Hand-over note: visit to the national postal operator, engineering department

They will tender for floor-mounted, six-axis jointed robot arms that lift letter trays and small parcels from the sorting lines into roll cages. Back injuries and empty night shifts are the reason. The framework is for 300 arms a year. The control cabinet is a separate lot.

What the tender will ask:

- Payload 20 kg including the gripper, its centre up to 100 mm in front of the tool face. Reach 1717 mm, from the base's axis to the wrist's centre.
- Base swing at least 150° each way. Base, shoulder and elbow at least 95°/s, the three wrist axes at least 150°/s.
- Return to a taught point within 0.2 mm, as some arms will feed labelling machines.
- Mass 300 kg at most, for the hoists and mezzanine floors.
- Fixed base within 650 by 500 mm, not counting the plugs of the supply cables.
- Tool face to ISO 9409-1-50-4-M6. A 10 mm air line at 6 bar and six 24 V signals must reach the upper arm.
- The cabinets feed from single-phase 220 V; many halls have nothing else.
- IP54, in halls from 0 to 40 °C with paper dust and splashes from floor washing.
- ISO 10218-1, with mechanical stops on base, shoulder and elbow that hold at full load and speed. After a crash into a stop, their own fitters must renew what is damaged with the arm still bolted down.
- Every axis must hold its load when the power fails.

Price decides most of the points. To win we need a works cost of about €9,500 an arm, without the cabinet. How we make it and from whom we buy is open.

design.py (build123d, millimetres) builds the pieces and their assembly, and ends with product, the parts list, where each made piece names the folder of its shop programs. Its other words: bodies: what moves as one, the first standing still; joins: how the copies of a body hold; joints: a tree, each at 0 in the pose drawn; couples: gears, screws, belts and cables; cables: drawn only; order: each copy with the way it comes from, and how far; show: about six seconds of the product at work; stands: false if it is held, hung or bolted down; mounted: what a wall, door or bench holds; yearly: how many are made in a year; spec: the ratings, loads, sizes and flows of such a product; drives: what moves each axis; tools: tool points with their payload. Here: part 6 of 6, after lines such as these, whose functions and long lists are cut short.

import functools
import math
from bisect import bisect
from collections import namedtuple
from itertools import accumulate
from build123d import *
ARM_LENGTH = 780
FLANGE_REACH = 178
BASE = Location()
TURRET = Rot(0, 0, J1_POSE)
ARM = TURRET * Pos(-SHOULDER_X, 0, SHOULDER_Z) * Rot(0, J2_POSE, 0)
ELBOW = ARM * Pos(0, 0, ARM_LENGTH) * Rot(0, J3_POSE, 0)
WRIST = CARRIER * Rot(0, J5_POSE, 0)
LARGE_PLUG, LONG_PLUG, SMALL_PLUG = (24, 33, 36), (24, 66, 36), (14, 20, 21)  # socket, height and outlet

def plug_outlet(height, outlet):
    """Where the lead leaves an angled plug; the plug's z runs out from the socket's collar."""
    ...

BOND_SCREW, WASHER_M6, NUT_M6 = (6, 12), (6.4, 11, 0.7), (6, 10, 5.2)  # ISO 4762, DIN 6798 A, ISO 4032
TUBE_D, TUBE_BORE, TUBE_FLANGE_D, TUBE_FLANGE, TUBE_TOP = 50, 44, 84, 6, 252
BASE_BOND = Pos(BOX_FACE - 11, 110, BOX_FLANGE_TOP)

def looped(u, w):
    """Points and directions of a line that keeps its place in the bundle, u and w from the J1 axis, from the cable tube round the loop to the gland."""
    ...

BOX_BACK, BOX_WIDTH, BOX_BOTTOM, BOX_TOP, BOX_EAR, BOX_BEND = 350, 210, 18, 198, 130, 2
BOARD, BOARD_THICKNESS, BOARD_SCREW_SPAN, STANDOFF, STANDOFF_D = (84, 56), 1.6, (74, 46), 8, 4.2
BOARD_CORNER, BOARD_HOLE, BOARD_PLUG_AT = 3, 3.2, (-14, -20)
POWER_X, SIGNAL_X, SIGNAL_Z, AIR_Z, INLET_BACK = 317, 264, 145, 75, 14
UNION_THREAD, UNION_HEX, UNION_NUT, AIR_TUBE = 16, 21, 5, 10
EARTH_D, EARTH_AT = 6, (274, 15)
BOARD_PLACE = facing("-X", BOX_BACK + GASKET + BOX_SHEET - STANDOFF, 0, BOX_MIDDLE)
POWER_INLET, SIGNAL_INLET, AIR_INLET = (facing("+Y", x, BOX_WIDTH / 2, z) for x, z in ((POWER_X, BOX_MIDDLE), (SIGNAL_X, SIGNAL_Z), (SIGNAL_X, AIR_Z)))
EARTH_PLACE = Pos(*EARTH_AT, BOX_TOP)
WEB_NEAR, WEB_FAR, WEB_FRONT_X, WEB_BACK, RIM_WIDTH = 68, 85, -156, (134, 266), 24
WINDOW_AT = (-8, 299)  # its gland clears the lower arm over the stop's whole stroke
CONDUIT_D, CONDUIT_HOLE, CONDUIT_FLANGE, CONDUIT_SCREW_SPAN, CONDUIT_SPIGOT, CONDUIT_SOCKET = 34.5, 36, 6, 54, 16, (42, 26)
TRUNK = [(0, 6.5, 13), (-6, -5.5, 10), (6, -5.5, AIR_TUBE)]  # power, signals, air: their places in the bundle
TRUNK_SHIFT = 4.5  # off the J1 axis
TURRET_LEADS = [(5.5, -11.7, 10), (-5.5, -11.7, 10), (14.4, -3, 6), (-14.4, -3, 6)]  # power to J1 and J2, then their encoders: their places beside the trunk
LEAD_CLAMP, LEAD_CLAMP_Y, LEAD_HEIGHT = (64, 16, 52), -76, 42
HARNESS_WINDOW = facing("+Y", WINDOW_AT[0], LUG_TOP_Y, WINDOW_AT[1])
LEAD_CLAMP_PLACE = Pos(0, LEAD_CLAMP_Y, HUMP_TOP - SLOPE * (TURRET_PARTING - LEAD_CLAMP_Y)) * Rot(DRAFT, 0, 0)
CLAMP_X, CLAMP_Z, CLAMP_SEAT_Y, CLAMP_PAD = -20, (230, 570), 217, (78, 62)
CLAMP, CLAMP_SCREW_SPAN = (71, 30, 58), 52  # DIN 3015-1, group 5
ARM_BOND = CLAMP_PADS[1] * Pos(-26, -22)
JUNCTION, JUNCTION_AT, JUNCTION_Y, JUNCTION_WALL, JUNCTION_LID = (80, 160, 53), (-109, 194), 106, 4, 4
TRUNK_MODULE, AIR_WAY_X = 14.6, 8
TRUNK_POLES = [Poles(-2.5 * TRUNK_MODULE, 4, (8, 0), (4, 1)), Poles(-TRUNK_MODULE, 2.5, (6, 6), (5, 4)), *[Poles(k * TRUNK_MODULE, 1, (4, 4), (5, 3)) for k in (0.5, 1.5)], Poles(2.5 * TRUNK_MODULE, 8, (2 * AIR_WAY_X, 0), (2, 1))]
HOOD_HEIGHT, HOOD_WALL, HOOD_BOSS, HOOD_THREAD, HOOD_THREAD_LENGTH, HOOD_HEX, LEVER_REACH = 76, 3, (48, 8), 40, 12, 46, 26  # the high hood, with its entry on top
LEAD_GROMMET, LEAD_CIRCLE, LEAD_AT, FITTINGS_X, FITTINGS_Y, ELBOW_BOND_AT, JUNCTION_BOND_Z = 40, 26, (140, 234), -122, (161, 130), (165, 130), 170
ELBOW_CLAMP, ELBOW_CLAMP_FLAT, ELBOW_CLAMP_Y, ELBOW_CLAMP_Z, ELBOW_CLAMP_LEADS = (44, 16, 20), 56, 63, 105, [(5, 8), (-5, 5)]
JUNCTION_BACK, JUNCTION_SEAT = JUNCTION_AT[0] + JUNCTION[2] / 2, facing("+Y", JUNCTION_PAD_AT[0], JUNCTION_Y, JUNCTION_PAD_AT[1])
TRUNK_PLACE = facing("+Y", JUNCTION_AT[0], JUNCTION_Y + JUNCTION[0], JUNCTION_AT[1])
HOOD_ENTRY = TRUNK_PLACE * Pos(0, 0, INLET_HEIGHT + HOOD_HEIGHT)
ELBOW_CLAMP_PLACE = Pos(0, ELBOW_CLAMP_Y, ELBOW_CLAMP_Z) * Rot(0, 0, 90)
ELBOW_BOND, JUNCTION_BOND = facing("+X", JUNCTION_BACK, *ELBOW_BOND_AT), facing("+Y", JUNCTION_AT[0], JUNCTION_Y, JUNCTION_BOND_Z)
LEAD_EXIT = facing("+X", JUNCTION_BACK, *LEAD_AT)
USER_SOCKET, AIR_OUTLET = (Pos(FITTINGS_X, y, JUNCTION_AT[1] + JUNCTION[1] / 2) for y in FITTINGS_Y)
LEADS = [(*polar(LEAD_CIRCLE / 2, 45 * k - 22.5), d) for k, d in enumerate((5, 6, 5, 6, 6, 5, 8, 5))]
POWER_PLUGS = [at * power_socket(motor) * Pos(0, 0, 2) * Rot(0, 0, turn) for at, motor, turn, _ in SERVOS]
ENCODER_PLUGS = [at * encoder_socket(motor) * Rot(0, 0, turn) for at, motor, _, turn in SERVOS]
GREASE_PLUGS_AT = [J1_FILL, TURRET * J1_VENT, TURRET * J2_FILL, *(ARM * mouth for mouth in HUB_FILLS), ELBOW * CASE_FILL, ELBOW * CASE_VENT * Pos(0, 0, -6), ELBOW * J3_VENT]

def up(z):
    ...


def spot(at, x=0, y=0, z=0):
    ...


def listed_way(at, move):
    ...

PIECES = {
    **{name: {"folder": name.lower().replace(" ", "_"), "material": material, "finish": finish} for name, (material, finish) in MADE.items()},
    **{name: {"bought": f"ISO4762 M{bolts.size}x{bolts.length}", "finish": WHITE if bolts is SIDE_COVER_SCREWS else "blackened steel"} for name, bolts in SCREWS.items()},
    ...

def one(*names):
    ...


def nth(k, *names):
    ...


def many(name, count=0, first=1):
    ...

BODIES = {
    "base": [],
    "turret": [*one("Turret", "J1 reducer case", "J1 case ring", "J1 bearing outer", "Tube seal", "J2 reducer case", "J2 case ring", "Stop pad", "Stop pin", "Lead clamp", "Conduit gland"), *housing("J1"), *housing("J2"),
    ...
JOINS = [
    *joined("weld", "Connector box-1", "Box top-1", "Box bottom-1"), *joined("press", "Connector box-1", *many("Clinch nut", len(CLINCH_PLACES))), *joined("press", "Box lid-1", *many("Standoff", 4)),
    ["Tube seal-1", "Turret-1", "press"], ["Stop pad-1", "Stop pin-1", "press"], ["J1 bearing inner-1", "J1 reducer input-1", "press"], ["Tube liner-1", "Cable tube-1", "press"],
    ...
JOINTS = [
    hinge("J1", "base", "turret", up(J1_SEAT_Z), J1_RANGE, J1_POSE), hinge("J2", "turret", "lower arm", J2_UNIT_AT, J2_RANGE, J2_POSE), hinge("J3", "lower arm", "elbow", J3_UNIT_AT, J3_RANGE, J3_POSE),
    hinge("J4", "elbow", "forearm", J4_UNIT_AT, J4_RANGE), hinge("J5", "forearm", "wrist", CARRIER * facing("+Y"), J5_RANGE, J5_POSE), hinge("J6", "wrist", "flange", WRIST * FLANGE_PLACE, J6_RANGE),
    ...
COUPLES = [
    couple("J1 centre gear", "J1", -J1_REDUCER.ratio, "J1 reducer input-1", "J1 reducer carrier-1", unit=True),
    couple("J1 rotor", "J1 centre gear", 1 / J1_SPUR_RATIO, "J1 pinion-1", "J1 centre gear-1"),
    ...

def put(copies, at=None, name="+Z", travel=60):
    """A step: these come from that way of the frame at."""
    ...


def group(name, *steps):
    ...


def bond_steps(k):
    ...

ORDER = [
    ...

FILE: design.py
    *[put(f"Grease plug-{k}", GREASE_PLUGS_AT[k - 1], travel=20) for k in (1, 2, 3, 6, 7, 8)], *bond_steps(1),
    group("connector box", put("Connector box-1"), put(many("Clinch nut", 4), BASE, "-X", 10), put(many("Clinch nut", 4, 5), BASE, "-Y", 10), put("Box top-1", BASE, travel=10), put("Box bottom-1", BASE, "-Z", 10),
          put(one("Air union", "Signal inlet"), BASE, "+Y", 25), put(one("Bulkhead nut", "Socket nut"), BASE, "-Y", 20), put("Earth screw-1", BASE, travel=20), put("Earth washer-5", BASE, "-Z", 20), put("Earth nut-1", BASE, "-Z", 20)),
    group("gland plate", put("Gland plate-1"), put("Harness gland-1", BASE, "-X", 20), put("Gland nut-1", BASE, "+X", 15)),
    put("@gland plate", BASE, "+X", 35), put("Box gasket-1", BASE, "+X", 10), put(many("Gasket spacer", 4), BASE, "+X", 10), put("@connector box", BASE, "+X", 20), put(many("Box screw"), BASE, "+X", 25),
    put("Power inlet-1", BASE, "+Y", 25), put(many("Inlet screw"), BASE, "+Y", 20),
    group("lid", put("Box lid-1"), put(many("Standoff", 4), BASE, "+X", 12), put("Battery board-1", BASE, "-X", 10), put(many("Board screw"), BASE, "-X", 12)),
    put("Lid gasket-1", BASE, "+X", 10), put(many("Gasket spacer", 4, 5), BASE, "+X", 10), put("@lid", BASE, "+X", 40), put(many("Lid screw", 4), BASE, "+X", 15),
]

# ---------------------------------------------------------------- harness
BEND_RADIUS = 3.2  # in diameters
BOX_TURN_X, SWING_Y, CONDUIT_Y, STRAP_D = 285, 300, CLAMP_SEAT_Y + CLAMP[2] / 2, 5
ELBOW_LOOP_Y, STRAP_LOOP_Y, SOCKET_BACK_Y = 472, (226, 264), TRUNK_PLACE.position.Y - INLET_BACK


def run(body_name, link, d, *corners):
    """Points and directions along a cable that is laid through these corners of a link."""
    points = [Vector(corner) for corner in corners]
    legs = [(b - a).normalized() for a, b in zip(points, points[1:])]
    stations = [(points[0], legs[0])]
    for corner, before, after in zip(points[1:], legs, legs[1:]):
        cut = BEND_RADIUS * d * math.tan(math.radians(before.get_angle(after) / 2))
        stations += [(corner - before * cut, before), (corner + after * cut, after)]
    return [[body_name, spot(link, *point), listed_way(link, leg)] for point, leg in [*stations, (points[-1], legs[-1])]]


def from_box(d, start, u, w):
    """From the back of an inlet, through the gland and the neck, round the loop and up into the cable tube, at u and w from its axis."""
    (x, y, z), ((gland, _), *loop) = start, looped(u, w)[::-1]
    turn_x, swing = max(x, BOX_TURN_X), [(BOX_TURN_X, 40, z)] * (x < BOX_TURN_X)
    return run("base", BASE, d, start, (x, y - 14, z), *swing, (turn_x, gland.Y, gland.Z), gland) + [["base", spot(BASE, *point), listed_way(BASE, -leg)] for point, leg in loop]


def into(link, plug, size, straight):
    """The last two corners of a lead, at its plug."""
    outlet = link.inverse() * plug * plug_outlet(*size[1:])
    return (outlet * up(straight)).position, outlet.position


def behind(place, x=0, y=0, more=0):
    """A point at the back of a socket."""
    return spot(place, x, y, -INLET_BACK - more)


def cable(d, *runs, finish="black rubber"):
    return {"d": d, "finish": finish, "through": [station for part in runs for station in part]}


def turret_lead(k, start, turn_y, *corners):
    """From the connector box through the J1 axis and the lead clamp, and on round these corners."""
    (u, w, d), z = TURRET_LEADS[k], spot(LEAD_CLAMP_PLACE, z=LEAD_HEIGHT)[2]
    return cable(d, from_box(d, start, u, w), run("turret", TURRET, d, (u, w, TUBE_TOP), (u, w, z), (u, turn_y, z), *corners))


def trunk_foot(k, start):
    """A line of the trunk from the connector box through the J1 axis into the conduit."""
    (u, w, d), (x, z) = TRUNK[k], WINDOW_AT
    y = w + TRUNK_SHIFT
    return cable(d, from_box(d, start, u, y), run("turret", TURRET, d, (u, y, TUBE_TOP), (u, y, z - w), (x + u, WEB_NEAR - 8, z - w), spot(HARNESS_WINDOW, u, w, CONDUIT_FLANGE)))


def trunk_head(k):
    """The same line, from the conduit's end into the trunk's plug."""
    u, w, d = TRUNK[k]
    return cable(d, run("elbow", ELBOW, d, *[spot(HOOD_ENTRY, u, w, z) for z in (CONDUIT_FLANGE, INLET_BACK - HOOD_HEIGHT)]))


def elbow_lead(k, start, out, *corners):
    """From x = start on the back of the trunk's socket through the grommet as far as x = out, and on round these corners. Its cores' ways to their modules are left out"""
    u, w, d = LEADS[k]
    _, y, z = spot(LEAD_EXIT, u, w)
    return cable(d, run("elbow", ELBOW, d, (start, SOCKET_BACK_Y, z), (start, y, z), (out, y, z), *corners))


def clamped(k, before, after):
    """Two corners of a lead of the J3 motor, so far to each side of its clamp's middle."""
    return [spot(ELBOW_CLAMP_PLACE, ELBOW_CLAMP_LEADS[k][0], y, ELBOW_CLAMP[2] / 2) for y in (before, -after)]


def earth(d, *runs):
    return cable(d, *runs, finish="green plastic")


def bond_head(place, lift=0):
    return spot(place, z=WASHER_M6[2] + BOND_SCREW[0] + lift)


# Supply, all from the controller's cabinet (single-phase 220 V, 25 A), whose two-channel stop circuit drops the drives' contactor and the brakes:
#   servo drives, 220 V three-phase out: power inlet > J1 (8 A, peak 24) and J2 (10 A, peak 30) by their own 10 mm cables; > 13 mm trunk > trunk plug > J3 (7 A, peak 21), J4, J5 and J6 (2.8 A, peak 8.4 each)
#   brakes, 24 V 4 A, one output of each drive: a pair in each motor's power cable (1 A each on J1 to J3, 0.3 A on J4 to J6)
#   encoders, 5 V 1.5 A and a serial pair to each drive, screened throughout: signal inlet > J1 and J2 by 6 mm cables; > 10 mm trunk > trunk plug > J3 to J6
#   encoder memory, 3.6 V 0.6 mA: battery board > 4 mm lead > back of the signal inlet, and on in the encoder cables
#   user signals, 24 V 2 A, six cores and their common return in the signal trunk > trunk plug > user socket; air, 6 bar: one 10 mm tube from union to union, by the trunk plug's air way
#   earth: power inlet > earth screw of the box > strap > base; a core of every power cable > motor frames, and by them the turret; the trunk's core > bond screw in the junction box > elbow housing and box > strap > lower arm
# Poles: power inlet 18 phases, 12 brake and earth; signal inlet 24 encoder and 7 user, and one free;
#   trunk plug: the three phases of J3 and the earth on its four 35 A poles, the nine phases of J4 to J6 and the eight brake cores on seventeen of its twenty of 13 A, the user signals' return on an eighteenth, and 24 encoder and 6 user cores on the screened ones.
# Each drive watches its motor's current and trips on overload.
# J1: the lines are torsion cables (360 degrees a metre). They are gripped at the harness gland and at the turret's clamp and gland, and lie loose over the 1.1 m or more between:
# up the liner and once round the base in a slack loop, which winds and unwinds on its tray. With no help from the loop they twist by 155 degrees a metre at most.
# J2 and J3: the trunk's three lines lie in one conduit, which is clamped on both sides of each joint and loops through its axis, so that no pose pulls it taut; the loop at the elbow lets the plug be drawn with the box shut. Only the conduit is drawn there
# J4 to J6: their motors stand on the elbow and drive through shafts, so no cable passes these joints.
CABLES = [
    turret_lead(0, behind(POWER_INLET, 8, -40), -134, *into(TURRET, POWER_PLUGS[0], LARGE_PLUG, 34)),
    turret_lead(1, behind(POWER_INLET, -8, -40), -110, *into(TURRET, POWER_PLUGS[1], LARGE_PLUG, 150)),
    turret_lead(2, behind(SIGNAL_INLET, 6, -4), -110, *into(TURRET, ENCODER_PLUGS[0], SMALL_PLUG, 60)),
    turret_lead(3, behind(SIGNAL_INLET, -6, -4), -95, (-45, -125, 268), *into(TURRET, ENCODER_PLUGS[1], SMALL_PLUG, 120)),
    trunk_foot(0, behind(POWER_INLET, 0, -20)), trunk_foot(1, behind(SIGNAL_INLET, 0, 5)), trunk_foot(2, behind(AIR_INLET)),
    cable(CONDUIT_D, run("turret", TURRET, CONDUIT_D, spot(HARNESS_WINDOW, z=CONDUIT_FLANGE), (WINDOW_AT[0], SWING_Y, WINDOW_AT[1]), (-75, SWING_Y, 385)),
          run("lower arm", ARM, CONDUIT_D, (0, SWING_Y, 0), (-40, SWING_Y, 43), (CLAMP_X, CONDUIT_Y, CLAMP_Z[0] - 65), (CLAMP_X, CONDUIT_Y, CLAMP_Z[1] + 60), (0, CONDUIT_Y, ARM_LENGTH), (0, ELBOW_LOOP_Y, ARM_LENGTH))[:-1],
          run("elbow", ELBOW, CONDUIT_D, (0, CONDUIT_Y, 0), (0, ELBOW_LOOP_Y, 0), (JUNCTION_AT[0], ELBOW_LOOP_Y, JUNCTION_AT[1]), spot(HOOD_ENTRY, z=CONDUIT_FLANGE))[1:], finish="black plastic"),
    *[trunk_head(k) for k in range(len(TRUNK))],
    elbow_lead(0, -106, -63, (-62, 128, 245), (-61, 36, 265), (-60, -40, 281), (-36, -80, 256), (4, -92, 205), *into(ELBOW, ENCODER_PLUGS[5], SMALL_PLUG, 18)),
    elbow_lead(1, -109, -57, (-56, 119, 251), (-80, 45, 286), (-71, -58, 272), (-62, -96, 236), *into(ELBOW, POWER_PLUGS[5], SMALL_PLUG, 18)),
    elbow_lead(2, -106, -70, (-51, 126, 258), (-44, 70, 276), *into(ELBOW, ENCODER_PLUGS[4], SMALL_PLUG, 18)),
    elbow_lead(3, -115, -67, (-56, 120, 260), (-56, 55, 272), *into(ELBOW, POWER_PLUGS[4], SMALL_PLUG, 24)),
    elbow_lead(4, -117, -76, (-60, 125, 239), *into(ELBOW, POWER_PLUGS[3], SMALL_PLUG, 26)),
    elbow_lead(5, -114, -76, (-37, 119, 236), (44, 100, 251), *into(ELBOW, ENCODER_PLUGS[3], SMALL_PLUG, 26)),
    # The J3 leads keep 12 mm or more from the stop block and the lower arm, even with a buffer squeezed.
    elbow_lead(6, -116, -61, (-27, 81, 156), *clamped(0, 37, 44), (92, 0, 96), *into(ELBOW, POWER_PLUGS[2], LONG_PLUG, 24)),
    elbow_lead(7, -106, -66, (-48, 102, 172), (-41, 80, 148), *clamped(1, 33, 36), (84, 0, 112), (84, -80, 84), *into(ELBOW, ENCODER_PLUGS[2], SMALL_PLUG, 28)),
    cable(3, run("elbow", ELBOW, 3, *[(FITTINGS_X, y, JUNCTION_AT[1] - TRUNK_MODULE / 2) for y in (SOCKET_BACK_Y, FITTINGS_Y[0])], behind(USER_SOCKET))),
    cable(AIR_TUBE, run("elbow", ELBOW, AIR_TUBE, *[(JUNCTION_AT[0] - AIR_WAY_X, y, JUNCTION_AT[1] - TRUNK_POLES[-1].at) for y in (SOCKET_BACK_Y, FITTINGS_Y[1])], behind(AIR_OUTLET, more=25), behind(AIR_OUTLET))),
    # The battery lead lies in a loop, so that the lid comes off with the board still live.
    cable(4, run("base", BASE, 4, spot(BOARD_PLACE, *BOARD_PLUG_AT, BOARD_THICKNESS), spot(BOARD_PLACE, *BOARD_PLUG_AT, 45), (290, -80, 130), (280, -80, 170), behind(SIGNAL_INLET, 0, -9, 40), behind(SIGNAL_INLET, 0, -9))),
    earth(3, run("base", BASE, 3, behind(POWER_INLET, 0, -52), behind(POWER_INLET, 0, -52, 20), spot(EARTH_PLACE, z=-35), spot(EARTH_PLACE, z=-16))),
    earth(STRAP_D, run("base", BASE, STRAP_D, spot(EARTH_PLACE, 0, 5, 3), (EARTH_AT[0], 70, BOX_TOP + 4), spot(BASE_BOND, 30, 0, 4), spot(BASE_BOND, 5, 0, 4))),
    earth(3, run("elbow", ELBOW, 3, (JUNCTION_AT[0], SOCKET_BACK_Y, JUNCTION_BOND_Z), bond_head(JUNCTION_BOND, JUNCTION_WALL))),
    # This strap is tied along the conduit, and has its own loop through the J3 axis.
    earth(STRAP_D, run("elbow", ELBOW, STRAP_D, *[(JUNCTION_BACK + 4, y, ELBOW_BOND_AT[1]) for y in (ELBOW_BOND_AT[0] + 5, STRAP_LOOP_Y[1])], *[(0, y, 0) for y in STRAP_LOOP_Y[::-1]])[:-1],
          run("lower arm", ARM, STRAP_D, *[(0, y, ARM_LENGTH) for y in STRAP_LOOP_Y[::-1]], (-30, STRAP_LOOP_Y[0], ARM_LENGTH - 60), (-44, CONDUIT_Y, CLAMP_Z[1] + 60), bond_head(ARM_BOND, 20), bond_head(ARM_BOND))[1:]),
]

product = {
    "name": "Six-axis industrial robot arm, 20 kg, 1717 mm", "yearly": 300, "pieces": PIECES, "bodies": BODIES, "joins": JOINS, "joints": JOINTS, "couples": COUPLES,
    "drives": [
        {"joint": "J1", "by": one("J1 stator", "J1 rotor"), "rated": 690, "peak": 2000, "speed": 148, "brake": True},
        {"joint": "J2", "by": one("J2 stator", "J2 rotor"), "rated": 1078, "peak": 2690, "speed": 110, "brake": True},
        {"joint": "J3", "by": one("J3 stator", "J3 rotor"), "rated": 460, "peak": 1380, "speed": 140, "brake": True},
        # Each wrist motor's 1.27 N m, through 125:1, 136:1 and 55:1 at 65% or more, is more than its reducer is rated for; the ratings are the reducers'.
        # Held level, the wrist with 20 kg whose centre lies 100 mm off the flange asks 60 N m of J4 or J5.
        {"joint": "J4", "by": one("Wrist stator", "Wrist rotor"), "rated": 99, "peak": 280, "speed": 200, "brake": True},
        {"joint": "J5", "by": nth(2, "Wrist stator", "Wrist rotor"), "rated": 82, "peak": 178, "speed": 170, "brake": True, "with": "J4"},
        {"joint": "J6", "by": nth(3, "Wrist stator", "Wrist rotor"), "rated": 33, "peak": 73, "speed": 320, "brake": True, "with": "J5"},
    ],
    "tools": [{"on": "Tool flange-1", "at": spot(WRIST, -FLANGE_REACH), "payload_kg": 20}],
    "cables": CABLES, "order": ORDER,
    "show": [
        {"move": {"J1": 45, "J2": -45, "J3": -10, "J4": 70, "J5": 5}, "seconds": 1.3},
        {"move": {"J2": -20, "J3": 10, "J4": 0, "J5": -40, "J6": 90}, "seconds": 0.9},
        {"move": {"J1": -130, "J2": -35, "J3": 30, "J4": -150, "J5": 40, "J6": -270}, "seconds": 1.7},
        {"move": {"J2": -55, "J3": 15, "J4": -90, "J5": -10}, "seconds": 0.8},
        {"move": {"J1": 0, "J2": 0, "J3": 0, "J4": 0, "J5": 0, "J6": 0}, "seconds": 1.5},
    ],
    "stands": False, "mounted": ["Base-1", *many("Anchor screw")],
    "spec": {"grams": 270000, "volts": 220, "ip": 54, "mates": [["Tool flange-1", "PCD 50"]]},
}
